**Product**
A cube-shaped wheeled robot for programming lessons. It drives about a desk on printed mats, alone or in a swarm.

**Who needs it**
- Suppliers of teaching kits, who sell it to schools in class sets with their own mats, lessons and modules.
- Pupils handle it roughly. The supplier repairs it.

**Volume and cost**
- 5,000 a year.
- Works cost aim: 45 euros, with tooling spread over two years.

**Size and mass**
- At most 50 × 50 mm on the mat and 42 mm high, so that a swarm fits on one desk.
- At most 75 g without a module.

**What it does**
- Drives at 60 mm/s or more and turns on the spot.
- Finds its place from the microdots printed on the supplier's mats.
- Shows a colour picture, 25 mm square or more, to someone looking down on it, and plays tones.
- Has two buttons for lessons, each needing 5 N or less.
- Runs for 2 hours on a charge, linked by Bluetooth or Wi-Fi.
- Can't be switched off by accident while driving. Switching off works even if the program hangs.

**What it must take**
- A 50 N hand on the top.
- A 20 N push from a charging plug.
- Being held still with the drive on.
- Dry classrooms.

**What it must fit**
- Standard USB-C plugs, from any USB port that gives 0.5 A.
- The supplier's plug-on modules of up to 20 g, at the front. Oblong face 13.1 × 4.1 mm, centred 18.25 mm above the table and 1 mm behind the robot's front; two 3 mm magnets 9 mm apart; four contacts at 1.5 mm pitch; 5 V, 600 mA.

**Service**
- Battery and wearing parts can be replaced with a small cross-head screwdriver and no soldering.

## Design

## What a desk and a class ask

With a module the robot weighs 94 g, or 0.92 N. Turning on the spot is the hardest duty for the drive, because the ends of the tracks scrub sideways. A 50 N hand is over fifty times the weight, so it sizes the structure. The dot reader needs a steady height over the mat and the middle of the floor. Most of the layout follows from that.

| Choice | Taken | Rejected, and why |
|---|---|---|
| Support | Two round belts, each on two wheels | Two wheels and glides: the glides rub the printed dots, and the robot rocks on them when a module is fitted |
| Motors | One across the front, one across the rear | Both on one axis: 2 × 21.6 = 43.2 mm of motor. There are 25 mm between the bulkheads, and 30 mm even in a 50 mm body |
| Battery | Two lithium pouch cells, 24 g | Four AAA cells at about 12 g each: 74 − 24 + 48 = 98 g, over the limit |
| Screen | Stuck to the chassis | In the shell: a lead would tie the shell to the chassis at every repair |

## Four contact points round the reader

The axles lie 20 mm apart and the tracks 35 mm. With the robot's mass central, a 20 g module tips it only if the module's centre lies beyond 10 + 74 × 10 / 20 = 47 mm from the middle, 24.5 mm out from the front wall. A longer module needs a foot of its own.

The belts are 2 mm silicone cord and stand 0.9 mm proud of the wheels' flanges. The reader looks through a 7 mm hole and leans back 15° against glare.

## Driving a wheel beside its motor

A wheel on the motor's own shaft would put the hand's load into the gearbox's bush. Each wheel therefore turns on a 1.5 mm steel pin held at both ends, and each motor drives one of them through 11 and 17 teeth of module 0.4.

| Each side | Needed | Available |
|---|---|---|
| Torque at the wheel | Turning with friction 1: 0.92 × 10 / 35 = 0.26 N; × 5.6 mm = 1.5 mN·m | 7 × 17/11 × 0.92 = 10 mN·m rated |
| Motor speed at 70 mm/s | 70 / (2π × 5.6) × 60 × 17/11 = 184 rpm | 270 rpm nominal |

The pinion's tangential tooth force is 7 / 2.2 = 3.2 N at rated torque and at most 18 / 2.2 = 8.2 N. It falls on the gearbox's bush, whose maker must confirm it.

If a pupil holds the robot, the belts can slip. A resettable fuse in each motor's line holds 0.12 A and opens at a stall.

## Fitting the layers into 41.5 mm

From the table up:

- floor, 1.6 to 3.6 mm
- motors, to 11.8 mm
- clamp deck, 12 to 13.4 mm
- main board, 15 to 16.2 mm
- battery, 19.9 to 34.9 mm
- screen bed, 37.2 to 38.2 mm
- screen, to 40.2 mm
- lens, flush at 41.5 mm

The 2.3 mm above the cells is 15% of their thickness, for tolerance and swelling.

The cells hold 7.4 × 0.55 = 4.07 Wh. At 1.6 W, on Bluetooth, that is 2.5 hours. In series they always stand above the 5 V and 3.3 V rails, so those only step down. The price is a boost charger, held to 0.5 A so that any USB port will do.

Wi-Fi sets the cells' thickness. Over two hours they give 2.03 W, which leaves 0.43 W for it, or 0.43 × 0.9 / 3.3 = 0.117 A through the 3.3 V converter. The ESP32 takes about 0.1 A while it listens and 0.24 A while it sends. Sending for a tenth of the time, it averages 0.9 × 0.1 + 0.1 × 0.24 = 0.114 A, and that is with nothing taken off for Bluetooth. Cells 6 mm thick instead of 7.5 mm hold 3.33 Wh and would leave only 0.07 W.

## A hand on the top

Four ribs in the shell reach down to the board over the axles. From there the push goes through the clamp's arms to the pins, wheels and belts. Shared by four wheels it is 12.5 N each. The pin spans 5.5 mm and is loaded 3.8 mm from one end, so it bends with 12.5 × 3.8 × 1.7 / 5.5 = 14.7 N·mm, or 44 MPa. With all 50 N on one wheel it sees 177 MPa; even annealed, stainless steel 1.4305 yields only at 190 MPa.

A thumb in the middle bends the lens until it rests on the screen, 0.5 mm below. The screen's back is stuck, all but a notch for its flex, to a bed, which the battery tray's walls and four buttresses carry.

## Openings in the walls

- **USB-C:** the socket's mouth is 1 mm behind the wall's face and its floor 6.4 mm behind. A 6.65 mm plug therefore seats before its grip meets the wall.
- **Modules:** two soldered posts take the magnets' pull, and two ribs on the tray back the connector.
- **Buttons:** each cap hangs on two leaves. The switch closes after 0.4 mm, and the cap is stopped at 0.62 mm, before the switch bottoms at 0.75 mm.
- **Power:** the button is underneath, 0.8 mm clear of the table. A press puts both motor bridges to sleep; holding it for 3 s switches every rail. Neither needs the program.

The buzzer speaks through seven holes in the floor. Two lamps show at the rear.

## Pieces at 5,000 a year

The cost aim points to small moulds. Eight serve the whole robot, and only the shell and the wheel need slides. Four identical wheels come from one mould, although the idlers don't use their gears.

| Piece | Material | Process and what it asks |
|---|---|---|
| Shell | ABS | Injection moulded; 1.5 mm walls leaning 0.75°, slides for front and rear openings |
| Base, motor clamp, battery tray, screen bed, 2 caps | ABS | Injection moulded, straight pull; pin seats open upward |
| 4 wheels | Acetal | Injection moulded; two slides form the belt groove |
| 2 pinions | PA6 | Injection moulded; teeth and bore in one mould half |
| Lens | Acrylic | Laser cut from sheet, no mould |
| Mask, battery tape | PET, foam | Die cut, adhesive on both sides |
| Main board | FR4 | Four layers, parts on both sides |

Bought parts are the gearmotors with encoders, belts, pins, dot reader, screen, battery, connectors, switches, buzzer, lamps, screws and brass inserts.

## Leads, assembly and repair

The motor and reader leads rise through open notches and plug in on top of the board. The screen's flex hangs in a bow at the open right side.

1. Drop the wheels into the base on their pins; the second wheel of a side stretches the belt.
2. Lay in the motors and the reader, and screw the clamp over them. A key lets it on one way only.
3. Seat the board and plug in the leads.
4. Screw on the tray, stick in the battery and plug it in.
5. Set the screen on its bed on the tray, and plug in its flex.
6. Lower the finished shell and drive four M1.6 screws from below into brass inserts, which stand repeated opening.

## Check against the brief

| Target | Verdict |
|---|---|
| 50 × 50 × 42 mm | Met: 45 × 45.5 × 41.5 mm over the caps |
| 75 g | Not shown: 74 g, with 2 g counted for the board's small parts and the leads; a thin margin, so the bought parts must be weighed first |
| 60 mm/s, turning on the spot | Met: 70 mm/s; 1.5 of 10 mN·m |
| Reading the mats | To be tested |
| 25 mm picture | Met: 1.54 in across the diagonal is 27.7 mm square |
| Tones | To be tested for loudness |
| Buttons, 5 N | Met by estimate: 3.0 N at the middle, 3.8 N at the upper edge |
| 2 hours | Met by estimate on Bluetooth, with new cells and no module: 2.5 h. Not shown on Wi-Fi: 2.0 h when it sends for a tenth of the time, with no margin. The power on Wi-Fi must be measured before the moulds are released. A module drawing its full 3 W leaves 4.07 / (1.6 + 3 / 0.9) = 0.8 h; the buyer must be asked about that |
| Switching off | Met with a hung program; by accident, open until the power button is shortened (next row) and tested with a hand on the top. There is no other stop, so the user must lift the robot |
| 50 N hand | To be tested: the screen's glass. Not shown: the power button. If the belts squash flat, the body sinks 0.9 mm plus 0.1 mm of wheel play, and the switch closes at 0.8 + 0.25 = 1.05 mm. The 0.05 mm between is too little for tolerances, so the button must be 0.3 mm shorter |
| 20 N plug | To be tested: at friction 0.2 each board screw must clamp with 20 / (2 × 0.2) = 50 N, also after the ABS has crept |
| Held still | To be tested: the motors' heat if slipping belts keep the current too low to open the fuse |
| Rough handling | Not shown: falls from a desk must be tested |
| USB-C at 0.5 A | Current met; seating not shown, with about 0.2 mm between the plug's grip and the wall, until the tolerances are added up; a robot left on shares the charge current and charges more slowly |
| Modules | Interface met; 600 mA to be tested warm |
| Repair | Met; a belt change means lifting out screen, tray, board and clamp, and worn switches or sockets are changed with the board |
| 45 euros | Not costed: parts, labour and eight moulds over 10,000 robots have still to be priced; served by straight-pull moulds, one wheel for four places, a laser-cut lens and bought gearmotors |

The track slots are open to dust. Seals would rub. Whether lint clogs the gears stays open: it needs a long run on used mats, and the supplier must be asked whether he would clean the tracks.

design.py (build123d, millimetres) builds the pieces and their assembly, and ends with product, the parts list, where each made piece names the folder of its shop programs. Its other words: bodies: what moves as one, the first standing still; joins: how the copies of a body hold; joints: a tree, each at 0 in the pose drawn; stops: copies that meet at the end of a range; couples: gears, screws, belts and cables; followers: pushed along until they touch; rolls: how it runs on the floor; cables: drawn only; order: each copy with the way it comes from, and how far; show: about six seconds of the product at work; along: threaded on before the wire is fixed; limbs: a latch, tab or flap that bends as part of its piece; yearly: how many are made in a year; spec: the ratings, loads, sizes and flows of such a product; drives: what moves each axis; tools: tool points with their payload. Part 1 of 2:

FILE: design.py
"""A 45 mm tabletop robot on two round-belt tracks. +y is forward, +x is its right, z = 0 is the table."""

import math

from build123d import *


# ---- Body
WIDTH = 45
HEIGHT = 41.5
UNDERSIDE = 1.6  # ground clearance
SEAM = 3.6  # top of the base plate
CORNER_R = 3.5
TOP_R = 2.9  # less than the upright corners' radius, which the draft brings down to 3.0 at the top
WALL = 1.5
WALL_DRAFT = 0.75
RIB = 1.2
RIB_DRAFT = 0.5
LEAD_IN, ROOT_R = 0.3, 0.3
ROOM = WIDTH / 2 - WALL  # half the room inside, at the seam
LIP, LIP_H, LIP_LENGTH = 1, 1.5, 34  # locates the shell on the base
LIP_OUT = ROOM - 0.15
PROP_X, PROP_Y, PROP_T = 19, 11.3, 1  # ribs in the shell
SHELL_GATE, GATE_D = (21.5, 16.4), 1  # on the rim, beside a screw column
GATE_POCKET = 0.7  # in the base: the gate's vestige stands up to 0.5 proud
NOTCH_W, NOTCH_H = 8.9, 0.8  # pry notch in the rear seam
LABEL_W, LABEL_L, LABEL_R, LABEL_DEEP, LABEL_Y = 24.5, 10.3, 2, 0.15, -11

# ---- Screws, each with two diameters of full thread: thread-forming inside, and M1.6 in brass inserts for the case
SCREW_D, SCREW_L, BOARD_SCREW_L, HEAD_D, HEAD_H = 1.7, 6, 8, 3.2, 1.4
PILOT_D, CLEAR_D, RECESS_D, RECESS_DEEP = 1.35, 1.9, 3.5, 1.2
PILOT_DEEP = 6.2
BOSS_D = 3.8
CASE_SCREW = 39 / 2
CASE_SCREW_D, CASE_SCREW_L, CASE_HEAD_H, INSERT_D, INSERT_L = 1.6, 5, 1.3, 2.6, 4
COLUMN_R, COLUMN_SLIT = 2.25, 1  # the columns are cored to the ceiling; the slit ties each long core pin to the core
PAD_D, PAD_H = 4.1, 0.3  # pads on the base keep 1 of floor under each head
CLAMP_SCREW = (8.6, 7.2)
KEY_T, KEY_L = 1, 1.2  # a key on one boss lets the clamp on one way only
BOARD_SCREW = (14.2, 0)

# ---- Screen: 1.54 inch TFT, 240 x 240
LENS, LENS_R, LENS_T = 37.6, 0.9, 0.8
LENS_PLAY = 0.15
WINDOW, WINDOW_R, MASK_T = 28.3, 0.5, 0.25
PANEL_L, PANEL_W, PANEL_T, PANEL_X = 33.7, 31.5, 2, 1.45
PANEL_PLAY, PANEL_GAP = 0.15, 0.25  # to the shell's opening and to the mask
LEDGE_Z = HEIGHT - LENS_T - MASK_T
PANEL_Z = LEDGE_Z - PANEL_GAP - PANEL_T
CEILING = LEDGE_Z - 1.25
BED_T, BED_RIM, BED_SKIRT, BED_PLAY = 1, 1.1, 2, 0.15  # the screen's bed is the battery tray's lid
BED_Z = PANEL_Z - BED_T
FLEX_X, FLEX_WAYS, FLEX_PITCH, FLEX_T = 17.7, 12, 0.5, 0.3

# ---- Main board
BOARD_HALF, BOARD_T, BOARD_Z = 20.5, 1.2, 15
BOARD_TOP = BOARD_Z + BOARD_T
BOARD_REAR, TONGUE_W, TONGUE_Y, BOARD_CORNER, BOARD_R = 19.1, 10.8, 21.1, 16.9, 0.6
PEG, PEG_D, PEG_HOLE = (13, 10), 1.2, 1.4
WAY_X0, WAY_X1, WAY_Y = TONGUE_W / 2, 8.6, 14.8  # the leads come up through notches, open to the front and rear edges

# ---- Rear face
PORT_Z = BOARD_TOP + 1.65
USB_HOLE, USB_WALL = (9.3, 3.3, 1.2), 0.9
USB_W, USB_H, USB_L, USB_DEEP, USB_TONGUE = 8.94, 3.3, 6.5, 5.4, 4.45  # USB Type-C receptacle with a short shell, mouth 8.34 x 2.56
USB_MOUTH = -21.3
USB_LEG_X, USB_LEGS = 4.32, ((2.6, 1.2), (5.98, 1.7))  # each leg's distance from the mouth, and its slot's length
LAMP_X, LAMP_Y, LAMP_Z, LAMP_HOLE = 3, -20.3, BOARD_Z - 0.3, 1
BUTTON_X = 11.5
BUTTON_TRAVEL, OVERTRAVEL = 0.25, 0.35  # a switch closes after the first; the side switches' rubber gives the second as well
CAP_W, CAP_H, CAP_R, CAP_PLAY, CAP_PROUD = 8.5, 3.8, 1.1, 0.15, 0.65
CAP_RIM, CAP_FLANGE_T, CAP_NUB, CAP_GAP = 0.6, 1, 0.35, 0.15  # the gap keeps a cap from holding its switch down
LEAF_W, LEAF_ROOT, FOOT_H, STOP_H = 1.4, 12, 4, 3.2  # a cap hangs by two leaves from a foot; heights are from its middle
FOOT_RIB, STOP_X, STOP_T = 0.9, 2, 0.9  # the shell's rib that places the foot, and the tray's two ribs that stop the cap
LEAN = math.radians(WALL_DRAFT)
CAP_FLANGE_Y = (PORT_Z - SEAM) * math.tan(LEAN) - ROOM
PLUNGER_Y = CAP_FLANGE_Y + CAP_FLANGE_T + CAP_NUB + CAP_GAP
CAP_BACK = CAP_FLANGE_Y + CAP_FLANGE_T
CAP_SWING = math.atan((-BOARD_REAR - CAP_BACK + (CAP_H / 2 + CAP_RIM) * math.tan(LEAN)) / (LEAF_ROOT + CAP_H / 2 + CAP_RIM))  # until the flange meets the board's edge
SWITCH_REACH = 2.05  # from the side switch's middle to its plunger's tip

# ---- Front face: four-pole magnetic module connector
DOCK_W, DOCK_H, DOCK_L, DOCK_FACE = 13.1, 4.1, 4, 21.3
DOCK_Z = BOARD_TOP + DOCK_H / 2
DOCK_PLAY, DOCK_WALL = 0.1, 0.95
MAGNET_D, MAGNET_L, MAGNET_X = 3, 3, 4.5
CONTACT_D, CONTACT_PITCH, CONTACT_TAIL_D, CONTACT_HOLE, CONTACT_PRESS = 0.8, 1.5, 0.5, 0.7, 0.01
CONTACT_X = [(k - 1.5) * CONTACT_PITCH for k in range(4)]
CONTACT_TAIL_Y = DOCK_FACE - DOCK_L - 0.8
ANCHOR_X, ANCHOR_Y, ANCHOR_D, ANCHOR_HOLE, ANCHOR_IN, TAIL_OUT = 2.3, 19, 1, 1.2, 1.4, 0.6  # two soldered posts take the magnets' pull

# ---- Underside
POWER_AT, STEM_D, STEM_PROUD = (8, -0.5), 3.3, 0.8
BUZZER_AT, SOUND_D, SOUND_PITCH = (-8, -0.5), 0.9, 1.6  # holes of 1 leave webs too thin to fill
BUZZER_H, DUCT_D, DUCT_BORE, GRILLE_T = 2.5, 6.6, 4.4, 1
READER_Y, READER_TILT, READER_HOLE = -0.3, 15, 7
READER = Plane((0, READER_Y, UNDERSIDE), x_dir=(1, 0, 0)).rotated((READER_TILT, 0, 0))  # the reader leans back, against glare
NOSE_AT, LUG_AT, LUG_TOP, HOLDER_TOP = 2.4, 5, 7.2, 10.6  # along the reader's axis
LUG_W, LUG_X, HOLDER, SENSOR_T, COLLAR_D = 2.6, 4.6, 6.6, 0.8, 10

# ---- Tracks
TRACK_X, AXLE_Y = 35 / 2, 20 / 2
SLOT_W, SLOT_L, SLOT_R = 3.3, 32, 0.9
BELT_D, BELT_R = 2, 5.6  # cord, and the radius of its middle on the wheel
AXLE_Z = BELT_R + BELT_D / 2
WHEEL_D, WHEEL_W, HUB_D, HUB_PROUD = 11.4, 2.9, 3.8, 0.1
PIN_D, PIN_L, WHEEL_BORE, SIDE_PLAY, BELT_PLAY = 1.5, 10, 1.7, 0.15, 0.5
MODULE, WHEEL_TEETH, GEAR_W = 0.4, 17, 2.2
PINION_TEETH, PINION_SHIFT, PINION_W, BACKLASH = 11, 0.35, 2.6, 0.04
GEAR_X = TRACK_X - WHEEL_W / 2 - GEAR_W
BULKHEAD_X = GEAR_X - SIDE_PLAY - RIB / 2  # carries the pins' inner ends
POST_X, POST_W = TRACK_X + WHEEL_W / 2 + HUB_PROUD + SIDE_PLAY, 3.6  # carries their outer ends
SEAT_Z, SEAT_PLAY = AXLE_Z + PIN_D / 2, 0.04

# ---- Gearmotors: the front one drives the right track, the rear one the left
CENTRES, MOTOR_RISE = 5.7, 1.2  # the belt draws the wheel off by its play, so the gears run at 5.8
MOTOR_Y, MOTOR_Z = AXLE_Y + math.sqrt(CENTRES**2 - MOTOR_RISE**2), AXLE_Z + MOTOR_RISE
MOTOR_D, FLANGE_T, GEARBOX_L, CAN_L, ENCODER_BOARD, ENCODER_L = 8, 1.6, 8.5, 10, 0.8, 2.3
MOTOR_X = BULKHEAD_X - RIB / 2 - 0.1  # the gearbox's face
NOSE_L, SHAFT_D, SHAFT_FLAT, PINION_PRESS = 0.6, 1.5, 0.45, 0.015
KNURL_RIDGES, KNURL_H = 7, 0.04
CRADLE_X, TAIL_CRADLE_X = MOTOR_X - FLANGE_T - 0.1 - RIB / 2, -4
PIN_X = CRADLE_X + RIB / 2 + 0.05
LEAD_X, LEAD_Y = 7.2, 16.4  # where the leads rise

# ---- Motor clamp
DECK_Z, DECK_T, DECK_Y = MOTOR_Z + MOTOR_D / 2 + 0.2, 1.4, 19.6
DECK_X, DECK_TOP, HEAD_Z = BULKHEAD_X + RIB / 2, DECK_Z + DECK_T, DECK_Z + 1
ARM_Z, ARM_X = 2 * AXLE_Z + 0.4, 20.7
BAR_X, BAR_W = HOLDER / 2 + 0.25, 1.1
READER_WINDOW, SIDE_WINDOW = 14.8, 7.4

# ---- Battery, two 752530 cells, and its tray
CELL_W, CELL_L, CELL_T, GUARD_L, GUARD_H = 25, 30, 7.5, 2, 9.5
TERRACE = 3  # a pouch cell's length includes its thin sealed end
TRAY_Z, TRAY_T, TRAY_X, TRAY_FRONT, TRAY_REAR = 18.3, 1.1, 14.1, DOCK_FACE - DOCK_L, -17.8
STEP_Y, STEP_Z, SHELF_T = -14.4, 19.8, 1  # the tray's rear end steps up over the USB socket and the side switches
TAIL_ROOM_Z = DOCK_Z + 0.6
BUTTRESS_Y, SIDE_GAP, LEAD_NOTCH_W, LEAD_NOTCH_Z = (6.5, 13.7), 7.6, 2.4, 25.4
CUP_D, FOOT_D = 5.6, 3.6
TAPE_W, TAPE_L, TAPE_R, TAPE_T = 20, 24, 2, 0.5
CELL_Z = TRAY_Z + TRAY_T + TAPE_T  # leaves 2.3 under the flat bed: 15% for tolerance and swelling

# ---- Sockets on the board
SUR_PITCH, SUR_H, SUR_FRONT, SUR_BACK, SUR_PLUG = 0.8, 1.75, 1.3, 1.4, 0.9  # JST SUR, side entry
SUR_Y = 9.6  # each socket lies inboard of its notch, and faces it
BATTERY_SOCKET_AT, BATTERY_PITCH, BATTERY_WAYS = (-16.8, -5.6), 1.2, 4  # Molex Pico-EZmate
FLEX_SOCKET_AT, FLEX_SOCKET_H = (18.6, 0), 3.9
PLUG_GRIP = 0.02  # each plug is this much wider than its socket
WIRE_D, BATTERY_WIRE_D = 0.4, 0.8  # AWG 32 and AWG 28
WIRE_Z = BOARD_TOP + SUR_H / 2

SIDES = (1, -1)
QUARTERS = [(sx, sy) for sx in SIDES for sy in SIDES]
WAYS = RIGHT_MOTOR_WAY, LEFT_MOTOR_WAY, READER_WAY = (-1, 1), (1, -1), (1, 1)  # the quarter in which each lead comes up
FOOT = (Align.CENTER, Align.CENTER, Align.MIN)


# ---------------------------------------------------------------- features that many pieces use
def level(x, y, z, up=True):
    return Plane((x, y, z), x_dir=(1, 0, 0), z_dir=(0, 0, 1 if up else -1))


def across(x, y, z):
    """A sketch plane that looks along +x."""
    return Plane((x, y, z), x_dir=(0, 1, 0), z_dir=(1, 0, 0))


def block(x0, x1, y0, y1, z0, z1, draft=0, r=0, mode=Mode.ADD):
    """A rectangle drawn at z0 and extruded to z1, narrowing by its draft."""
    with BuildSketch(level((x0 + x1) / 2, (y0 + y1) / 2, z0, z1 > z0)) as outline:
        RectangleRounded(abs(x1 - x0), abs(y1 - y0), r) if r else Rectangle(abs(x1 - x0), abs(y1 - y0))
    extrude(outline.sketch, amount=abs(z1 - z0), taper=draft, mode=mode)


def rod(plane, d, length, draft=0, mode=Mode.ADD):
    """A circle drawn on the plane and extruded."""
    with BuildSketch(plane) as outline:
        Circle(d / 2)
    extrude(outline.sketch, amount=length, taper=draft, mode=mode)


def bore(plane, d, depth, lead=LEAD_IN):
    """A hole along the plane's normal, with a lead-in at its mouth."""
    rod(plane, d, depth, mode=Mode.SUBTRACT)
    rod(plane, d + 2 * lead, lead, 45, Mode.SUBTRACT)


def lead_in(x, y, z, length, size=LEAD_IN):
    """A chamfer on an edge that runs along y."""
    with BuildSketch(Plane.XZ.offset(-y)) as outline:
        with Locations((x, z)):
            RegularPolygon(size, 4)
    extrude(outline.sketch, amount=length / 2, both=True, mode=Mode.SUBTRACT)


def gear_outline(teeth, shift=0.0):
    """Involute teeth of 20 degrees; one points along +x."""
    pressure, pitch = math.radians(20), MODULE * teeth / 2
    base, tip, root = pitch * math.cos(pressure), pitch + MODULE * (1 + shift), pitch - MODULE * (1.25 - shift)
    thick = MODULE * (math.pi / 2 + 2 * shift * math.tan(pressure)) - BACKLASH
    involute = lambda a: math.tan(a) - a
    half = lambda r: thick / (2 * pitch) + involute(pressure) - involute(math.acos(min(base / r, 1)))
    polar = lambda r, a: (r * math.cos(a), r * math.sin(a))
    radii = [base + (tip - base) * (k / 4) ** 1.5 for k in range(5)]
    with BuildSketch() as outline:
        with BuildLine():
            for k in range(teeth):
                a, step = k * math.tau / teeth, math.tau / teeth
                for way in SIDES:
                    Line(polar(root, a + way * half(base)), polar(base, a + way * half(base)))
                    Spline([polar(r, a + way * half(r)) for r in radii])
                ThreePointArc(polar(tip, a - half(tip)), polar(tip, a), polar(tip, a + half(tip)))
                ThreePointArc(polar(root, a + half(base)), polar(root, a + step / 2), polar(root, a + step - half(base)))
        make_face()
    return outline.sketch


def d_section(under=0.0):
    """The motor shaft's section, or a hole that much smaller."""
    with BuildSketch() as outline:
        Circle((SHAFT_D - under) / 2)
        with Locations((SHAFT_FLAT - under / 2, 0)):
            Rectangle(SHAFT_D, SHAFT_D, align=(Align.MIN, Align.CENTER), mode=Mode.SUBTRACT)
    return outline.sketch


# ---------------------------------------------------------------- shell and screen
def shell_room():
    """The room in the shell, between its four hollow screw columns."""
    with BuildPart() as room:
        block(-ROOM, ROOM, -ROOM, ROOM, SEAM, CEILING, WALL_DRAFT)
        fillet(room.edges().group_by(Axis.Z)[-1], WALL / 2)
        seat, slope = SEAM + PAD_H + INSERT_L + 0.5, math.tan(math.radians(RIB_DRAFT))
        r, slit = COLUMN_R + (CEILING - SEAM) * slope, COLUMN_SLIT + 2 * (CEILING - SEAM) * slope
        for sx, sy in QUARTERS:
            x, y = sx * CASE_SCREW, sy * CASE_SCREW
            block(x - sx * r, sx * WIDTH, y - sy * r, sy * WIDTH, CEILING, SEAM, RIB_DRAFT, r, Mode.SUBTRACT)
            rod(level(x, y, SEAM), INSERT_D, seat - SEAM)
            rod(level(x, y, seat), INSERT_D, CEILING - WALL / 2 - seat, RIB_DRAFT)
            with BuildSketch(level(x - sx * r / 2, y - sy * r / 2, SEAM)):
                Rectangle(r * math.sqrt(2), slit, rotation=45 * sx * sy)
            extrude(amount=CEILING - WALL / 2 - SEAM, taper=RIB_DRAFT)
            # A rib over each axle takes a push on the top through board and clamp to the wheel; its tip crushes to fit
            block(sx * PROP_X, sx * WIDTH, sy * PROP_Y - PROP_T / 2, sy * PROP_Y + PROP_T / 2, CEILING, BOARD_TOP, RIB_DRAFT, mode=Mode.SUBTRACT)
        # A short rib places each cap's foot
        for s in SIDES:
            block(s * BUTTON_X - FOOT_RIB / 2, s * BUTTON_X + FOOT_RIB / 2, -WIDTH, CAP_BACK + 0.2, CEILING, PORT_Z + LEAF_ROOT + FOOT_H / 2, RIB_DRAFT, mode=Mode.SUBTRACT)
        # Channels let the walls slide down over the USB socket and the module connector
        block(-TONGUE_W / 2 - 0.5, TONGUE_W / 2 + 0.5, 2 - ROOM, USB_WALL - WIDTH / 2, SEAM, PORT_Z + USB_H / 2 + 0.4, WALL_DRAFT, 0.4)
        block(-DOCK_W / 2 - 0.5, DOCK_W / 2 + 0.5, ROOM - 2, WIDTH / 2 - DOCK_WALL, SEAM, DOCK_Z + DOCK_H / 2 + 0.4, WALL_DRAFT, 0.4)
    return room.part


def panel_opening():
    """The screen rises into this opening as the shell comes down, and is centred by it."""
    x0, x1, y = PANEL_X - PANEL_L / 2 - PANEL_PLAY, PANEL_X + PANEL_L / 2 + PANEL_PLAY, PANEL_W / 2 + PANEL_PLAY
    with BuildPart() as opening:
        block(x0, x1, -y, y, CEILING, LEDGE_Z)
        block(x0 - LEAD_IN, x1 + LEAD_IN, -y - LEAD_IN, y + LEAD_IN, CEILING, CEILING + LEAD_IN, 45)
    return opening.part


def rear_openings():
    with BuildSketch(Plane.XZ) as openings:
        with Locations((0, PORT_Z)):
            RectangleRounded(*USB_HOLE)
        with Locations(*[(s * BUTTON_X, PORT_Z) for s in SIDES]):
            RectangleRounded(CAP_W + 2 * CAP_PLAY, CAP_H + 2 * CAP_PLAY, CAP_R + CAP_PLAY)
        with Locations(*[(s * LAMP_X, LAMP_Z) for s in SIDES]):
            Circle(LAMP_HOLE / 2)
    return openings.sketch


def front_opening():
    with BuildSketch(Plane.XZ) as opening:
        with Locations((0, DOCK_Z)):
            SlotOverall(DOCK_W + 2 * DOCK_PLAY, DOCK_H + 2 * DOCK_PLAY)
    return opening.sketch


def make_shell():
    room, opening, rear, front = shell_room(), panel_opening(), rear_openings(), front_opening()
    with BuildPart() as shell:
        block(-WIDTH / 2, WIDTH / 2, -WIDTH / 2, WIDTH / 2, SEAM, HEIGHT, WALL_DRAFT, CORNER_R)
        fillet(shell.edges().group_by(Axis.Z)[-1], TOP_R)
        add(room, mode=Mode.SUBTRACT)
        add(opening, mode=Mode.SUBTRACT)
        recess = LENS / 2 + LENS_PLAY
        block(-recess, recess, -recess, recess, LEDGE_Z, HEIGHT, r=LENS_R + LENS_PLAY, mode=Mode.SUBTRACT)
        extrude(rear, amount=WIDTH, dir=(0, -1, 0), mode=Mode.SUBTRACT)
        extrude(front, amount=WIDTH, dir=(0, 1, 0), mode=Mode.SUBTRACT)
        with BuildSketch(Plane.XZ):
            with Locations((0, SEAM + NOTCH_H / 2)):
                Trapezoid(NOTCH_W, NOTCH_H, 45)
        extrude(amount=WIDTH, mode=Mode.SUBTRACT)
        for sx, sy in QUARTERS:
            rod(level(sx * CASE_SCREW, sy * CASE_SCREW, SEAM), 2 * COLUMN_R + 0.1, PAD_H, mode=Mode.SUBTRACT)
            rod(level(sx * CASE_SCREW, sy * CASE_SCREW, SEAM + PAD_H), INSERT_D + 0.4, 0.2, 45, Mode.SUBTRACT)
    return shell.part


def make_lens():
    with BuildPart() as lens:
        with BuildSketch():
            RectangleRounded(LENS, LENS, LENS_R)
        extrude(amount=LENS_T)
    return lens.part


def make_mask():
    """White film that bonds the lens to the shell: adhesive all over its top, and beneath only where it lies on the ledge."""
    with BuildPart() as mask:
        with BuildSketch():
            RectangleRounded(LENS, LENS, LENS_R)
            RectangleRounded(WINDOW, WINDOW, WINDOW_R, mode=Mode.SUBTRACT)
        extrude(amount=MASK_T)
    return mask.part


def make_screen_glass():
    with BuildPart() as glass:
        block(-PANEL_L / 2 + 0.4, PANEL_L / 2 - 0.4, -PANEL_W / 2 + 0.4, PANEL_W / 2 - 0.4, PANEL_T / 2, PANEL_T)
    return glass.part


def make_backlight():
    glass = make_screen_glass()
    with BuildPart() as light:
        Box(PANEL_L, PANEL_W, PANEL_T, align=FOOT)
        add(glass, mode=Mode.SUBTRACT)
    return light.part


def make_screen_bed():
    """Lid of the battery tray; the screen is stuck on it with its whole back."""
    x0, x1, y = PANEL_X - PANEL_L / 2 - BED_PLAY, PANEL_X + PANEL_L / 2, PANEL_W / 2 + BED_PLAY
    front, rear = TRAY_FRONT + BED_RIM, TRAY_REAR - BED_RIM
    rim_top, hem = CEILING - BED_PLAY, BED_Z - BED_SKIRT
    with BuildPart() as bed:
        block(-TRAY_X - BED_RIM, TRAY_X + BED_RIM, rear, front, BED_Z, PANEL_Z, r=1)
        # A rim on three sides places the screen; its flex hangs through a notch in the fourth
        block(x0 - BED_RIM, x1, -y - BED_RIM, y + BED_RIM, BED_Z, rim_top, r=0.8)
        block(x0, x1, -y, y, PANEL_Z, rim_top, mode=Mode.SUBTRACT)
        half = FLEX_WAYS * FLEX_PITCH / 2 + 1
        block(FLEX_X - 0.7, WIDTH, -half, half, BED_Z, PANEL_Z, r=0.5, mode=Mode.SUBTRACT)
        # The shell's ceiling holds it down by four pips, which crush to fit
        for sx, sy in QUARTERS:
            rod(level(sx * (TRAY_X - TRAY_T), sy * (y + BED_RIM / 2), rim_top), BED_RIM - 0.1, BED_PLAY)
        # Skirts go down round the tray's walls; turned round, the left one lands on the buttresses
        near, far = BUTTRESS_Y[0] + RIB, BUTTRESS_Y[1] - RIB
        for edge, wall in ((front, TRAY_FRONT), (rear, TRAY_REAR)):
            block(-CELL_W / 2, CELL_W / 2, edge, wall, BED_Z, hem)
        block(-TRAY_X - BED_RIM, -TRAY_X, -far, far, BED_Z, hem)
        for s in SIDES:
            block(TRAY_X, TRAY_X + BED_RIM, s * near, s * far, BED_Z, hem)
        inner = [edge for edge in bed.edges().group_by(Axis.Z)[0] if edge.length > 2 * BED_RIM and abs(edge.center().X) < TRAY_X + 0.1 and TRAY_REAR - 0.1 < edge.center().Y < TRAY_FRONT + 0.1]
        chamfer(inner, LEAD_IN)
    return bed.part


def make_button_cap():
    """Built along z, from the face of its flange inward; the finger's face lies below z = 0, and the foot toward -y."""
    half = CAP_W / 2 + CAP_RIM
    with BuildPart() as cap:
        block(-CAP_W / 2, CAP_W / 2, -CAP_H / 2, CAP_H / 2, 0, -WALL - CAP_PROUD, r=CAP_R)
        fillet(cap.edges().group_by(Axis.Z)[0], 0.25)
        # Flange, two leaves and the foot, notched for the shell's rib
        with BuildSketch():
            with Locations((0, CAP_H / 2 + CAP_RIM)):
                RectangleRounded(2 * half, CAP_H / 2 + CAP_RIM + LEAF_ROOT + FOOT_H, 0.8, align=(Align.CENTER, Align.MAX))
            with Locations((0, -STOP_H)):
                RectangleRounded(2 * (half - LEAF_W), LEAF_ROOT - STOP_H, 0.6, align=(Align.CENTER, Align.MAX), mode=Mode.SUBTRACT)
            with Locations((0, -LEAF_ROOT - FOOT_H / 2)):
                Rectangle(FOOT_RIB + 0.1, FOOT_H, align=(Align.CENTER, Align.MAX), mode=Mode.SUBTRACT)
        extrude(amount=CAP_FLANGE_T)
        # The nub's cone rides over the plunger as the shell comes down
        rod(Plane.XY.offset(CAP_FLANGE_T), 2.6, CAP_NUB, 45)
        for s in SIDES:
            block(s * 1.4, s * (CAP_W / 2 - 1), 1 - CAP_H / 2, CAP_H / 2 - 1, CAP_FLANGE_T, -1.1, 2, 0.4, Mode.SUBTRACT)
    return cap.part


# ---------------------------------------------------------------- chassis
def make_base():
    with BuildPart() as base:
        block(-WIDTH / 2, WIDTH / 2, -WIDTH / 2, WIDTH / 2, UNDERSIDE, SEAM, r=CORNER_R)
        chamfer(base.edges().group_by(Axis.Z)[0], 0.3)
        # Collar for the reader, cut off square to its axis
        with BuildPart():
            rod(level(0, READER_Y - 0.8, SEAM), COLLAR_D, LUG_AT, 1)
            split(bisect_by=READER.offset(LUG_AT), keep=Keep.BOTTOM)
        # Lip inside the shell's rim
        for turn in range(0, 360, 90):
            with BuildSketch(Plane.XZ.rotated((0, 0, turn))):
                inner, top = LIP_OUT - LIP, SEAM + LIP_H
                Polygon((inner, SEAM), (LIP_OUT, SEAM), (LIP_OUT, top - LEAD_IN), (LIP_OUT - LEAD_IN, top), (inner, top), align=None)
            extrude(amount=LIP_LENGTH / 2, both=True)
        # Bulkheads, pin posts, motor cradles and the clamp's bosses
        for sx, sy in QUARTERS:
            block(sx * POST_X, sx * LIP_OUT, sy * AXLE_Y - POST_W / 2, sy * AXLE_Y + POST_W / 2, SEAM, SEAT_Z, RIB_DRAFT)
            block(sx * CRADLE_X - RIB / 2, sx * CRADLE_X + RIB / 2, sy * (AXLE_Y - POST_W / 2), sy * LIP_OUT, SEAM, SEAT_Z, RIB_DRAFT)
        for s in SIDES:
            block(s * BULKHEAD_X - RIB / 2, s * BULKHEAD_X + RIB / 2, -LIP_OUT, LIP_OUT, SEAM, SEAT_Z, RIB_DRAFT)
            block(s * TAIL_CRADLE_X - RIB / 2, s * TAIL_CRADLE_X + RIB / 2, s * (MOTOR_Y - MOTOR_D / 2 - RIB), s * LIP_OUT, SEAM, SEAT_Z, RIB_DRAFT)
            block(s * CRADLE_X, s * BULKHEAD_X, s * (MOTOR_Y - MOTOR_D / 2), s * LIP_OUT - s * LIP / 2, SEAM, MOTOR_Z - MOTOR_D / 2)
            rod(level(s * CLAMP_SCREW[0], s * CLAMP_SCREW[1], SEAM), BOSS_D, DECK_Z - SEAM, RIB_DRAFT)
            bore(level(s * CLAMP_SCREW[0], s * CLAMP_SCREW[1], DECK_Z, False), PILOT_D, PILOT_DEEP, 0.2)
            for x, d in ((CRADLE_X, MOTOR_D), (TAIL_CRADLE_X, MOTOR_D), (BULKHEAD_X, MODULE * (PINION_TEETH + 4.5))):
                rod(across(s * x - RIB / 2, s * MOTOR_Y, MOTOR_Z), d, RIB, mode=Mode.SUBTRACT)
            # Lead-ins for the motor's flange
            for x in (CRADLE_X + RIB / 2, BULKHEAD_X - RIB / 2):
                lead_in(s * x, s * (MOTOR_Y + 0.6), SEAT_Z, MOTOR_D + 1.6)
        block(CLAMP_SCREW[0] - BOSS_D / 2 - KEY_L, CLAMP_SCREW[0] - BOSS_D / 4 - 0.2, CLAMP_SCREW[1] - KEY_T / 2, CLAMP_SCREW[1] + KEY_T / 2, SEAM, DECK_Z - 0.1, RIB_DRAFT)
        # Open seats for the pins, lead-ins for the wheels, and pockets under the gears and the belts' bends
        for sx, sy in QUARTERS:
            with BuildSketch(across(sx * (PIN_X + LIP_OUT + 1) / 2, sy * AXLE_Y, AXLE_Z)):
                with Locations((0, PIN_D / 2 + SEAT_PLAY / 2)):
                    SlotCenterToCenter(PIN_D, PIN_D + SEAT_PLAY, rotation=90)
                with Locations((0, PIN_D / 2)):
                    RegularPolygon(PIN_D / 2 + SEAT_PLAY / 2 + LEAD_IN, 4)
            extrude(amount=(LIP_OUT + 1 - PIN_X) / 2, both=True, mode=Mode.SUBTRACT)
            lead_in(sx * POST_X, sy * AXLE_Y, SEAT_Z, POST_W)
            lead_in(sx * DECK_X, sy * AXLE_Y, SEAT_Z, MODULE * (WHEEL_TEETH + 3))
            rod(across(min(sx * DECK_X, sx * TRACK_X), sy * AXLE_Y, AXLE_Z), MODULE * (WHEEL_TEETH + 2) + 0.5, TRACK_X - DECK_X, mode=Mode.SUBTRACT)
            rod(across(sx * TRACK_X - SLOT_W / 2, sy * AXLE_Y, AXLE_Z), 2 * (BELT_R + BELT_PLAY) + BELT_D, SLOT_W, mode=Mode.SUBTRACT)
        rod(level(*SHELL_GATE, SEAM, False), GATE_D + 0.2, GATE_POCKET, mode=Mode.SUBTRACT)  # room for the shell's gate mark
        # Track slots, reader hole, power button, sound holes, label field and screw recesses
        for s in SIDES:
            block(s * TRACK_X - SLOT_W / 2, s * TRACK_X + SLOT_W / 2, -SLOT_L / 2, SLOT_L / 2, UNDERSIDE, SEAM, r=SLOT_R, mode=Mode.SUBTRACT)
        rod(READER.offset(-2), READER_HOLE, LUG_AT + 3, mode=Mode.SUBTRACT)
        rod(across(*READER.offset(LUG_AT).origin).offset(-COLLAR_D), LUG_W, 2 * COLLAR_D - 4, mode=Mode.SUBTRACT)
        bore(level(*POWER_AT, SEAM, False), STEM_D + 0.4, SEAM, 0.5)
        # A duct leads the sound from the buzzer to its holes
        duct = BOARD_Z - BUZZER_H - 0.2 - SEAM
        rod(level(*BUZZER_AT, SEAM), DUCT_D, duct, RIB_DRAFT)
        rod(level(*BUZZER_AT, UNDERSIDE + GRILLE_T), DUCT_BORE, BOARD_Z - UNDERSIDE, -RIB_DRAFT, Mode.SUBTRACT)
        with BuildSketch(level(*BUZZER_AT, UNDERSIDE)):
            Circle(SOUND_D / 2)
            with PolarLocations(SOUND_PITCH, 6):
                Circle(SOUND_D / 2)
        extrude(amount=GRILLE_T, taper=-1, mode=Mode.SUBTRACT)
        block(-LABEL_W / 2, LABEL_W / 2, LABEL_Y - LABEL_L / 2, LABEL_Y + LABEL_L / 2, UNDERSIDE, UNDERSIDE + LABEL_DEEP, r=LABEL_R, mode=Mode.SUBTRACT)
        for sx, sy in QUARTERS:
            rod(level(sx * CASE_SCREW, sy * CASE_SCREW, SEAM), PAD_D, PAD_H)
            rod(level(sx * CASE_SCREW, sy * CASE_SCREW, UNDERSIDE), RECESS_D, RECESS_DEEP, mode=Mode.SUBTRACT)
            rod(level(sx * CASE_SCREW, sy * CASE_SCREW, UNDERSIDE), CLEAR_D, SEAM + PAD_H - UNDERSIDE, mode=Mode.SUBTRACT)
    return base.part


def make_motor_clamp():
    """Holds motors, pins and reader down in the base, and carries the board."""
    inner = DECK_X - RIB
    with BuildPart() as clamp:
        with BuildSketch(Plane.XY.offset(DECK_Z)):
            RectangleRounded(2 * DECK_X, 2 * DECK_Y, 1.5)
            RectangleRounded(2 * BAR_X, READER_WINDOW, 0.6, mode=Mode.SUBTRACT)
            with Locations(*[(s * (BAR_X + BAR_W + inner - 0.3) / 2, POWER_AT[1]) for s in SIDES]):
                RectangleRounded(inner - 0.3 - BAR_X - BAR_W, SIDE_WINDOW, 0.6, mode=Mode.SUBTRACT)
            # An open notch over each encoder, for its lead
            with Locations(*[(-s * LEAD_X, s * DECK_Y) for s in SIDES]):
                RectangleRounded(2 * (LEAD_X - WAY_X0), 2 * (DECK_Y - WAY_Y), 0.6, mode=Mode.SUBTRACT)
        extrude(amount=DECK_T)
        # Two fingers bear on the reader's lugs
        lug_y = READER.offset(LUG_TOP).origin.Y
        with BuildPart():
            for s in SIDES:
                block(s * BAR_X, s * (BAR_X + BAR_W), lug_y - LUG_W / 2, lug_y + LUG_W / 2, DECK_Z, SEAT_Z, RIB_DRAFT)
            split(bisect_by=READER.offset(LUG_TOP), keep=Keep.TOP)
        for s in SIDES:
            # The side wall shuts the pins' inner seats
            block(s * inner, s * DECK_X, -AXLE_Y - 2.2, AXLE_Y + 2.2, DECK_Z, SEAT_Z, RIB_DRAFT)
            # Two saddles on the motor, and a pad on its square flange
            for x in (CRADLE_X, TAIL_CRADLE_X):
                block(s * x - RIB / 2, s * x + RIB / 2, s * MOTOR_Y - 3.7, s * MOTOR_Y + 3.7, DECK_Z, MOTOR_Z + 2.5)
                rod(across(s * x - RIB / 2, s * MOTOR_Y, MOTOR_Z), MOTOR_D, RIB, mode=Mode.SUBTRACT)
            block(s * (CRADLE_X + RIB / 2), s * MOTOR_X, s * MOTOR_Y - 3.7, s * MOTOR_Y + 3.7, DECK_Z, MOTOR_Z + MOTOR_D / 2)
            # A collar centres on each boss of the base
            x, y = s * CLAMP_SCREW[0], s * CLAMP_SCREW[1]
            rod(level(x, y, DECK_Z, False), BOSS_D + 2, 1)
            bore(level(x, y, DECK_Z - 1), BOSS_D, 1)
            rod(level(x, y, DECK_Z), CLEAR_D, DECK_T, mode=Mode.SUBTRACT)
            rod(level(x, y, HEAD_Z), RECESS_D, DECK_T, mode=Mode.SUBTRACT)
            # Boss for the board's screw
            x, y = s * BOARD_SCREW[0], s * BOARD_SCREW[1]
            rod(level(x, y, DECK_TOP), BOSS_D, BOARD_Z - DECK_TOP)
            rod(level(x, y, DECK_TOP, False), BOSS_D, DECK_TOP - BOARD_Z + PILOT_DEEP + 0.9, 1)
            bore(level(x, y, BOARD_Z, False), PILOT_D, PILOT_DEEP, 0.2)
        # One collar is slit for the key on its boss
        block(CLAMP_SCREW[0] - BOSS_D, CLAMP_SCREW[0], CLAMP_SCREW[1] - KEY_T / 2 - 0.1, CLAMP_SCREW[1] + KEY_T / 2 + 0.1, DECK_Z, DECK_Z - 1, mode=Mode.SUBTRACT)
        # Four arms reach over the belts and shut the pins' outer seats
        for sx, sy in QUARTERS:
            y0, y1 = sy * AXLE_Y - POST_W / 2, sy * AXLE_Y + POST_W / 2
            block(sx * (inner - 0.3), sx * DECK_X, y0, y1, DECK_TOP, ARM_Z)
            block(sx * (inner - 0.3), sx * ARM_X, y0, y1, ARM_Z, BOARD_Z)
            block(sx * (POST_X + 0.1), sx * ARM_X, y0, y1, ARM_Z, SEAT_Z, RIB_DRAFT)
        # Two pegs locate board and tray
        for s in SIDES:
            rod(level(s * PEG[0], s * PEG[1], BOARD_Z), PEG_D, BOARD_T + 0.7)
            rod(level(s * PEG[0], s * PEG[1], BOARD_TOP + 0.7), PEG_D, LEAD_IN, 30)
    return clamp.part


def make_battery_tray():
    """Stands on the board, holds it down, keeps the cells off its parts and carries the screen's bed."""
    top, wall = TRAY_Z + TRAY_T, TRAY_T - 0.05
    stop_y = CAP_BACK + STOP_H * math.tan(LEAN) + (LEAF_ROOT - (STEP_Z - PORT_Z)) * math.tan(CAP_SWING)
    with BuildPart() as tray:
        block(-TRAY_X, TRAY_X, TRAY_REAR, TRAY_FRONT, TRAY_Z, top, r=1.6)
        block(-TRAY_X, TRAY_X, TRAY_REAR, TRAY_FRONT, top, BED_Z, RIB_DRAFT, 1.6)
        block(wall - TRAY_X, TRAY_X - wall, TRAY_REAR + wall, TRAY_FRONT - wall, BED_Z, top, RIB_DRAFT, 0.55, Mode.SUBTRACT)
        fillet(tray.edges(Select.LAST).group_by(Axis.Z)[0], ROOT_R)
        # Gaps for the driver and for fingers on the battery, and a notch for its lead
        block(-WIDTH / 2, WIDTH / 2, -SIDE_GAP / 2, SIDE_GAP / 2, BED_Z, top, 1, mode=Mode.SUBTRACT)
        block(-WIDTH / 2, 0, -(CELL_L + LEAD_NOTCH_W) / 2, -(CELL_L - LEAD_NOTCH_W) / 2, BED_Z, LEAD_NOTCH_Z, 1, mode=Mode.SUBTRACT)
        # The floor steps up over the USB socket and the side switches, and is relieved over the module connector's tails
        block(wall * 0.7 - TRAY_X, TRAY_X - wall * 0.7, TRAY_REAR + wall * 0.7, STEP_Y + TRAY_T, top, STEP_Z + SHELF_T, RIB_DRAFT)
        block(-WIDTH / 2, WIDTH / 2, -WIDTH / 2, STEP_Y, TRAY_Z, STEP_Z, mode=Mode.SUBTRACT)
        block(CONTACT_X[0] - 1, CONTACT_X[-1] + 1, CONTACT_TAIL_Y - 0.5, WIDTH / 2, TRAY_Z, TAIL_ROOM_Z, mode=Mode.SUBTRACT)
        for s in SIDES:
            x, y = s * BOARD_SCREW[0], s * BOARD_SCREW[1]
            rod(level(x, y, top), CUP_D, -TRAY_T)
            rod(level(x, y, TRAY_Z, False), CUP_D, TRAY_Z - BOARD_TOP, 1)
            rod(level(x, y, top, False), RECESS_D + 0.1, top - BOARD_TOP - RIB, 1, Mode.SUBTRACT)
            rod(level(x, y, BOARD_TOP), CLEAR_D, RIB, mode=Mode.SUBTRACT)
            # A rib backs the module connector behind each magnet
            block(s * MAGNET_X - TRAY_T / 2, s * MAGNET_X + TRAY_T / 2, TRAY_FRONT - 2, TRAY_FRONT, TRAY_Z, BOARD_TOP, RIB_DRAFT)
            # Buttresses carry the screen's overhanging edge
            for y in BUTTRESS_Y:
                block(TRAY_X - wall / 2, PANEL_X + PANEL_L / 2, s * y - RIB / 2, s * y + RIB / 2, TRAY_Z, BED_Z, RIB_DRAFT)
        for sx, sy in QUARTERS:
            rod(level(sx * PEG[0], sy * PEG[1], TRAY_Z, False), FOOT_D, TRAY_Z - BOARD_TOP, 1)
            bore(level(sx * PEG[0], sy * PEG[1], BOARD_TOP), PEG_HOLE, TRAY_Z - BOARD_TOP, 0.2)
            # Two ribs stop each cap above its switch, as the board's edge does below; their ramps lead the cap past
            with BuildSketch(across(sx * BUTTON_X + sy * STOP_X, 0, 0)):
                Polygon((TRAY_REAR + wall / 2, STEP_Z), (TRAY_REAR + wall / 2, STEP_Z + 5), (stop_y + 0.02, STEP_Z + 1.5), (stop_y, STEP_Z), align=None)
            extrude(amount=STOP_T / 2, both=True)
    return tray.part


def make_screw(length=SCREW_L, d=SCREW_D, head_h=HEAD_H, point=0.7):
    """Pan head with a cross recess; the shank points down from z = 0."""
    r, head = d / 2, HEAD_D / 2
    with BuildPart() as screw:
        with BuildSketch(Plane.XZ):
            with BuildLine():
                Polyline((1.1, head_h), (0, head_h), (0, -length), (r - point, -length), (r, 2 * point - length), (r, 0), (head, 0), (head, head_h - 0.6))
                RadiusArc((head, head_h - 0.6), (1.1, head_h), -0.7)
            make_face()
        revolve(axis=Axis.Z)
        for turn in (0, 90):
            with BuildSketch(Plane.XZ.rotated((0, 0, turn))):
                Polygon((-0.8, head_h), (-0.25, head_h - 0.8), (0.25, head_h - 0.8), (0.8, head_h), align=None)
            extrude(amount=0.17, both=True, mode=Mode.SUBTRACT)
    return screw.part


def make_case_insert():
    with BuildPart() as insert:
        rod(level(0, 0, 0, False), INSERT_D, INSERT_L)
        rod(level(0, 0, 0, False), CASE_SCREW_D, INSERT_L, mode=Mode.SUBTRACT)
    return insert.part


# ---------------------------------------------------------------- track drive; each piece but the belt is built along z, which points outward
def make_wheel():
    teeth, middle, face = gear_outline(WHEEL_TEETH), GEAR_W + WHEEL_W / 2, GEAR_W + WHEEL_W
    with BuildPart() as wheel:
        extrude(teeth, amount=GEAR_W)
        rod(Plane.XY.offset(GEAR_W), WHEEL_D, WHEEL_W)
        with BuildSketch(Plane.XZ):
            with Locations((BELT_R + 0.5, middle)):
                SlotCenterToCenter(1, BELT_D)
        revolve(axis=Axis.Z, mode=Mode.SUBTRACT)
        # The outer face is cored out round the hub
        rod(level(0, 0, face, False), 2 * BELT_R - BELT_D - 2, 1.8, 3, Mode.SUBTRACT)
        rod(Plane.XY.offset(face - 1.8), HUB_D, 1.8 + HUB_PROUD, 3)
        fillet(wheel.edges().filter_by_position(Axis.Z, face - 1.81, face - 1.79), ROOT_R)
        bore(Plane.XY, WHEEL_BORE, face + HUB_PROUD)
    return wheel.part


def make_pinion():
    teeth, seat = gear_outline(PINION_TEETH, PINION_SHIFT), d_section(PINION_PRESS)
    with BuildPart() as pinion:
        extrude(teeth, amount=PINION_W)
        extrude(seat, amount=PINION_W, mode=Mode.SUBTRACT)
        rod(Plane.XY, SHAFT_D + 0.3, LEAD_IN, 45, Mode.SUBTRACT)
    return pinion.part


def make_axle_pin():
    with BuildPart() as pin:
        Cylinder(PIN_D / 2, PIN_L, align=FOOT)
        chamfer(pin.edges().filter_by(GeomType.CIRCLE), 0.15)
    return pin.part


def make_belt():
    """As it lies stretched over its two wheels."""
    with BuildPart() as belt:
        with BuildLine(Plane.YZ) as loop:
            Line((-AXLE_Y, -BELT_R), (AXLE_Y, -BELT_R))
            CenterArc((AXLE_Y, 0), BELT_R, -90, 180)
            Line((AXLE_Y, BELT_R), (-AXLE_Y, BELT_R))
            CenterArc((-AXLE_Y, 0), BELT_R, 90, 180)
        with BuildSketch(Plane((0, -AXLE_Y, -BELT_R), z_dir=(0, 1, 0))):
            Circle(BELT_D / 2)
        sweep(path=loop.wire())
    return belt.part


def make_gearmotor():
    """Square flange, planetary gearbox and motor can; the flange's face is z = 0."""
    with BuildPart() as motor:
        block(-MOTOR_D / 2, MOTOR_D / 2, -MOTOR_D / 2, MOTOR_D / 2, 0, -FLANGE_T, r=0.8)
        rod(level(0, 0, -FLANGE_T, False), MOTOR_D, GEARBOX_L + CAN_L - FLANGE_T)
        with Locations((0, 0, -GEARBOX_L)):
            Torus(MOTOR_D / 2, 0.25, mode=Mode.SUBTRACT)
        rod(Plane.XY, 3.5, NOSE_L)
        rod(level(0, 0, NOSE_L, False), SHAFT_D + 0.05, NOSE_L + 3, mode=Mode.SUBTRACT)
    return motor.part


def make_motor_shaft():
    section = d_section()
    with BuildPart() as shaft:
        rod(Plane.XY.offset(-3), SHAFT_D, 3 + NOSE_L + 0.1)
        extrude(section, amount=NOSE_L + 0.1 + PINION_W)
        chamfer(shaft.edges().group_by(Axis.Z)[-1], 0.15)
        # A straight knurl bites into the pinion; the flat carries the torque
        with BuildSketch(Plane.XY.offset(NOSE_L + 0.1 + LEAD_IN)):
            with PolarLocations(SHAFT_D / 2 + KNURL_H - 0.1, KNURL_RIDGES, 75, 210, endpoint=True):
                RegularPolygon(0.1, 4)
        extrude(amount=PINION_W - 2 * LEAD_IN)
    return shaft.part


def make_encoder():
    """Hall board and cover on the motor's tail, with the boot that its lead leaves by, upward."""
    z0, z1 = -GEARBOX_L - CAN_L, -GEARBOX_L - CAN_L - ENCODER_BOARD - ENCODER_L
    with BuildPart() as encoder:
        rod(level(0, 0, z0, False), MOTOR_D, ENCODER_BOARD)
        rod(level(0, 0, z0, False), MOTOR_D - 0.6, z0 - z1)
        chamfer(encoder.edges().group_by(Axis.Z)[0], 0.4)
        block(LEAD_Y - MOTOR_Y - 0.8, LEAD_Y - MOTOR_Y + 0.8, 0, MOTOR_D / 2, z0, z1)
    return encoder.part


# ---------------------------------------------------------------- microdot reader, built along its own axis
def make_reader_nose():
    """Light pipe in dark, infrared-clear plastic, with a pocket for a lamp in each lug."""
    with BuildPart() as nose:
        rod(Plane.XY.offset(NOSE_AT), READER_HOLE - 0.1, LUG_TOP - NOSE_AT)
        chamfer(nose.edges().group_by(Axis.Z)[0], 0.2)
        rod(across(-LUG_X, 0, LUG_AT), LUG_W, 2 * LUG_X)
        block(-LUG_X, LUG_X, -LUG_W / 2, LUG_W / 2, LUG_AT, LUG_TOP)
        rod(Plane.XY.offset(NOSE_AT), 5.8, LUG_TOP - NOSE_AT, 19, Mode.SUBTRACT)
        for s in SIDES:
            block(s * 2.2, s * 3.2, -0.8, 0.8, LUG_TOP - 1.6, LUG_TOP, mode=Mode.SUBTRACT)
    return nose.part


def make_reader_lamp():
    with BuildPart() as lamp:
        Box(1, 1.6, 1.6, align=FOOT)
    return lamp.part


def make_reader_holder():
    """Aperture, lens seat and dark room."""
    with BuildPart() as holder:
        block(-HOLDER / 2, HOLDER / 2, -HOLDER / 2, HOLDER / 2, LUG_TOP, HOLDER_TOP, r=0.6)
        rod(Plane.XY.offset(LUG_TOP), 0.6, 0.5, mode=Mode.SUBTRACT)
        rod(Plane.XY.offset(LUG_TOP + 0.5), 3, 1.2, mode=Mode.SUBTRACT)
        block(-2.2, 2.2, -2.2, 2.2, LUG_TOP + 1.7, HOLDER_TOP, mode=Mode.SUBTRACT)
    return holder.part


def make_reader_lens():
    with BuildPart() as lens:
        with BuildSketch(Plane.XZ):
            with BuildLine():
                Polyline((1.5, 0.8), (1.5, 0), (0, 0), (0, 1.2))
                TangentArc((0, 1.2), (1.5, 0.8), tangent=(1, 0))
            make_face()
        revolve(axis=Axis.Z)
    return lens.part


def make_reader_board():
    """Image sensor below, decoder above."""
    with BuildPart() as board:
        block(-HOLDER / 2, HOLDER / 2, -HOLDER / 2 - 0.7, HOLDER / 2 + 0.7, HOLDER_TOP, HOLDER_TOP + SENSOR_T)
        block(-1.6, 1.6, -1.6, 1.6, HOLDER_TOP, HOLDER_TOP - 0.6)
        block(-2, 2, -3, 1, HOLDER_TOP + SENSOR_T, HOLDER_TOP + SENSOR_T + 0.8)
    return board.part


# ---------------------------------------------------------------- main board and what is soldered to it; each part stands on z = 0
def board_outline():
    """Notched for the screw columns and for three leads, with a tongue for the USB socket between the caps."""
    half = [(TONGUE_W / 2, -TONGUE_Y), (TONGUE_W / 2, -BOARD_REAR), (BOARD_CORNER, -BOARD_REAR), (BOARD_CORNER, -BOARD_CORNER), (BOARD_HALF, -BOARD_CORNER),
            (BOARD_HALF, BOARD_CORNER), (BOARD_CORNER, BOARD_CORNER), (BOARD_CORNER, BOARD_HALF)]
    with BuildSketch() as outline:
        Polygon(*half, *[(-x, y) for x, y in half[::-1]], align=None)
        with Locations(*[(sx * (WAY_X0 + WAY_X1) / 2, sy * (WAY_Y + WIDTH / 4)) for sx, sy in WAYS]):
            Rectangle(WAY_X1 - WAY_X0, WIDTH / 2, mode=Mode.SUBTRACT)
        fillet(outline.vertices(), BOARD_R)
    return outline.sketch

def make_main_board():
    outline = board_outline()
    with BuildPart() as board:
        extrude(outline, amount=BOARD_T)
        with BuildSketch():
            for s in SIDES:
                with Locations((s * BOARD_SCREW[0], s * BOARD_SCREW[1])):
                    Circle(CLEAR_D / 2)
                with Locations((s * PEG[0], s * PEG[1])):
                    Circle(PEG_HOLE / 2)
                with Locations((s * ANCHOR_X, ANCHOR_Y)):
                    Circle(ANCHOR_HOLE / 2)
                for back, length in USB_LEGS:
                    with Locations((s * USB_LEG_X, USB_MOUTH + back)):
                        SlotOverall(length, 0.6, rotation=90)
            with Locations(*[(x, CONTACT_TAIL_Y) for x in CONTACT_X]):
                Circle(CONTACT_HOLE / 2)
        extrude(amount=BOARD_T, mode=Mode.SUBTRACT)
    return board.part


def make_usb_shell():
    """The mouth is at y = 0."""
    with BuildPart() as shell:
        with BuildSketch(Plane.XZ):
            with Locations((0, USB_H / 2)):
                RectangleRounded(USB_W, USB_H, 1.3)
                RectangleRounded(8.34, 2.56, 1.05, mode=Mode.SUBTRACT)
        extrude(amount=-USB_L)
        for s in SIDES:
            for back, length in USB_LEGS:
                block(s * USB_LEG_X - 0.14, s * USB_LEG_X + 0.14, back - 0.4, back + 0.4, USB_H / 2, -1)
    return shell.part


def make_usb_tongue():
    with BuildPart() as tongue:
        with BuildSketch(Plane.XZ.offset(-USB_L)):
            with Locations((0, USB_H / 2)):
                RectangleRounded(8.34, 2.56, 1.05)
        extrude(amount=USB_L - USB_DEEP)
        block(-6.69 / 2, 6.69 / 2, USB_DEEP - USB_TONGUE, USB_L, USB_H / 2 - 0.35, USB_H / 2 + 0.35, r=0.4)
    return tongue.part


def make_dock_body():
    """The face is at y = 0, the contacts' level at z = 0."""
    with BuildPart() as body:
        with BuildSketch(Plane.XZ):
            SlotOverall(DOCK_W, DOCK_H)
            with Locations(*[(x, 0) for x in CONTACT_X]):
                Circle((CONTACT_D - CONTACT_PRESS) / 2, mode=Mode.SUBTRACT)
        extrude(amount=DOCK_L)
        for s in SIDES:
            rod(Plane.XZ.shift_origin((s * MAGNET_X, 0, 0)), MAGNET_D, MAGNET_L, mode=Mode.SUBTRACT)
            rod(level(s * ANCHOR_X, ANCHOR_Y - DOCK_FACE, -DOCK_H / 2), ANCHOR_D - CONTACT_PRESS, ANCHOR_IN, mode=Mode.SUBTRACT)
    return body.part


def make_dock_anchor():
    """z = 0 is the board's top."""
    with BuildPart() as anchor:
        rod(Plane.XY.offset(-BOARD_T - TAIL_OUT), ANCHOR_D, TAIL_OUT + BOARD_T + ANCHOR_IN)
        chamfer(anchor.edges().group_by(Axis.Z)[0], 0.2)
    return anchor.part


def make_dock_magnet():
    with BuildPart() as magnet:
        rod(Plane.XZ, MAGNET_D, MAGNET_L)
    return magnet.part


def make_dock_contact():
    back, bend = CONTACT_TAIL_Y - DOCK_FACE, 0.5
    with BuildPart() as contact:
        rod(Plane.XZ, CONTACT_D, DOCK_L)
        with BuildLine(Plane.YZ) as tail:
            FilletPolyline((-DOCK_L, 0), (back, 0), (back, BOARD_Z - TAIL_OUT - DOCK_Z), radius=bend)
        with BuildSketch(Plane.XZ.offset(DOCK_L)):
            Circle(CONTACT_TAIL_D / 2)
        sweep(path=tail.wire())
    return contact.part


def make_side_switch():
    """Its plunger looks along -y."""
    with BuildPart() as switch:
        block(-2.25, 2.25, -1.2, 1.35, 0, 3.3)
        block(-1.05, 1.05, -1.2, -0.8, 1, 2.3, mode=Mode.SUBTRACT)
        block(-1.35, 1.35, -0.8, BUTTON_TRAVEL + OVERTRAVEL - 0.4, 0.7, 2.6, mode=Mode.SUBTRACT)
    return switch.part


def make_side_plunger():
    with BuildPart() as plunger:
        block(-1, 1, -SWITCH_REACH, -0.8, 1.05, 2.25, r=0.2)
        block(-1.3, 1.3, -0.8, -0.4, 0.75, 2.55)
    return plunger.part


def make_power_switch():
    with BuildPart() as switch:
        block(-3, 3, -3, 3, 0.2, 3.5, r=0.3)  # it stands 0.2 high on its legs and their solder
        for sx, sy in QUARTERS:
            block(sx * 1.9, sx * 2.6, sy * 2.7, sy * 4.5, 0, 0.3)
        rod(Plane.XY.offset(3), STEM_D + 0.1, 0.5, mode=Mode.SUBTRACT)
        rod(Plane.XY.offset(2 - BUTTON_TRAVEL), STEM_D + 1.1, 1 + BUTTON_TRAVEL, mode=Mode.SUBTRACT)
    return switch.part


def make_power_stem():
    with BuildPart() as stem:
        rod(Plane.XY.offset(2), STEM_D + 1, 1)
        rod(Plane.XY.offset(3), STEM_D, BOARD_Z - UNDERSIDE + STEM_PROUD - 3)
        chamfer(stem.edges().group_by(Axis.Z)[-1], 0.1)
    return stem.part


def make_buzzer():
    with BuildPart() as buzzer:
        block(-2.5, 2.5, -2.5, 2.5, 0, BUZZER_H, r=0.5)
        rod(level(0, 0, BUZZER_H, False), 1, 1, mode=Mode.SUBTRACT)
    return buzzer.part


def make_lamp():
    """Side-view LED; it shines along +y."""
    with BuildPart() as lamp:
        with BuildSketch():
            Rectangle(1.6, 0.6)
            with Locations((0, 0.3)):
                Circle(0.6)
        extrude(amount=0.6)
    return lamp.part


def sur_socket(ways):
    """Side-entry socket, open toward +y; the key in its roof lets the plug in one way only."""
    half = (ways - 1) * SUR_PITCH / 2
    with BuildPart() as socket:
        block(-half - 1.5, half + 1.5, -SUR_BACK, SUR_FRONT, 0, SUR_H)
        block(-half - 0.7, half + 0.7, -0.6, SUR_FRONT, 0.3, SUR_H - 0.3, mode=Mode.SUBTRACT)
        block(half - 0.3, half + 0.3, -0.6, SUR_FRONT, SUR_H - 0.3, SUR_H, mode=Mode.SUBTRACT)
    return socket.part


def sur_plug(ways):
    half = (ways - 1) * SUR_PITCH / 2
    with BuildPart() as plug:
        block(-half - 0.7 - PLUG_GRIP / 2, half + 0.7 + PLUG_GRIP / 2, -0.6, SUR_FRONT, 0.3, SUR_H - 0.3)
        chamfer(plug.edges().filter_by(Axis.Z).group_by(Axis.Y)[0], LEAD_IN)
        block(half - 0.3, half + 0.3, -0.6, SUR_FRONT, SUR_H - 0.3, SUR_H - 0.05)
        block(-half - 1.1, half + 1.1, SUR_FRONT, SUR_FRONT + SUR_PLUG, 0.2, SUR_H - 0.05)
    return plug.part


def make_motor_socket():
    return sur_socket(6)


def make_motor_plug():
    return sur_plug(6)


def make_reader_socket():
    return sur_socket(4)


def make_reader_plug():
    return sur_plug(4)


def make_battery_plug():
    """Pressed in from above; its wires leave along -y."""
    half = BATTERY_WAYS * BATTERY_PITCH / 2
    with BuildPart() as plug:
        block(-half - 0.3 - PLUG_GRIP / 2, half + 0.3 + PLUG_GRIP / 2, -1.2, 1.5, 0.3, 1.6)
        block(-half, half, -2.5, -1.2, 0.3, 1.6)
    return plug.part


def make_battery_socket():
    half = BATTERY_WAYS * BATTERY_PITCH / 2
    with BuildPart() as socket:
        block(-half - 0.9, half + 0.9, -2.5, 2, 0, 1.5)
        block(-half - 0.3, half + 0.3, -1.2, 1.5, 0.3, 1.5, mode=Mode.SUBTRACT)
        block(-half, half, -2.5, -1.2, 0.3, 1.5, mode=Mode.SUBTRACT)
    return socket.part


def make_flex_socket():
    """Upright socket for the screen's flex, which lies along y."""
    half = (FLEX_WAYS + 1) * FLEX_PITCH / 2
    with BuildPart() as socket:
        block(-1.2, 1.2, -half - 1.4, half + 1.4, 0, FLEX_SOCKET_H - 1)
        block(-1.3, 1.3, -half - 2, half + 2, FLEX_SOCKET_H - 1, FLEX_SOCKET_H)
        block(-0.25, 0.25, -half, half, FLEX_SOCKET_H - 2.5, FLEX_SOCKET_H, mode=Mode.SUBTRACT)
    return socket.part


# ---------------------------------------------------------------- battery
def make_battery():
    """Two pouch cells, back to back, so that their sealed ends and tabs lie together in the middle, under tape."""
    with BuildPart() as battery:
        with BuildSketch(Plane.XZ.offset(-CELL_L / 2)):
            with Locations(*[(0, (k + 0.5) * CELL_T) for k in range(2)]):
                RectangleRounded(CELL_W, CELL_T, 1.2)
        extrude(amount=CELL_L - TERRACE)
        with BuildSketch(Plane.XZ.offset(CELL_L / 2 - TERRACE)):
            with Locations((0, CELL_T)):
                RectangleRounded(CELL_W - 1, GUARD_H - 1, 1.2)
        extrude(amount=TERRACE)
    return battery.part


def make_cell_guard():
    """The pack's protection board with its thermistor, taped over the cells' tabs."""
    with BuildPart() as guard:
        Box(CELL_W, GUARD_L, GUARD_H)
        fillet(guard.edges().filter_by(Axis.Y), 1.2)
    return guard.part


def make_battery_tape():
    with BuildPart() as tape:
        with BuildSketch():
            RectangleRounded(TAPE_W, TAPE_L, TAPE_R)
        extrude(amount=TAPE_T)
    return tape.part


# ---------------------------------------------------------------- wiring
def wire(d, colour, *points):
    return {"d": d, "finish": f"{colour} plastic", "through": [["chassis", list(at), list(way)] for at, way in points]}


def motor_lead(sx, sy):
    """Motor pair, encoder supply and two Hall outputs: straight up through the notches in clamp and board, and over into the plug."""
    r, plug = LEAD_Y - WAY_Y, SUR_Y + SUR_FRONT + SUR_PLUG
    for k, colour in enumerate(("red", "black", "yellow", "green", "blue", "white")):
        x, pin = LEAD_X + (k - 2.5) * WIRE_D, LEAD_X + (k - 2.5) * SUR_PITCH
        boot = (ENCODER_BOARD + ENCODER_L) / 2 + CAN_L + GEARBOX_L - MOTOR_X + (k - 2.5) * WIRE_D
        way = [((boot, LEAD_Y, MOTOR_Z + MOTOR_D / 2), (0, 0, 1)), ((x, LEAD_Y, WIRE_Z - r), (0, 0, 1)), ((x, WAY_Y, WIRE_Z), (0, -1, 0)), ((pin, plug, WIRE_Z), (0, -1, 0))]
        yield wire(WIRE_D, colour, *[((sx * x, sy * y, z), (sx * u, sy * v, w)) for (x, y, z), (u, v, w) in way])
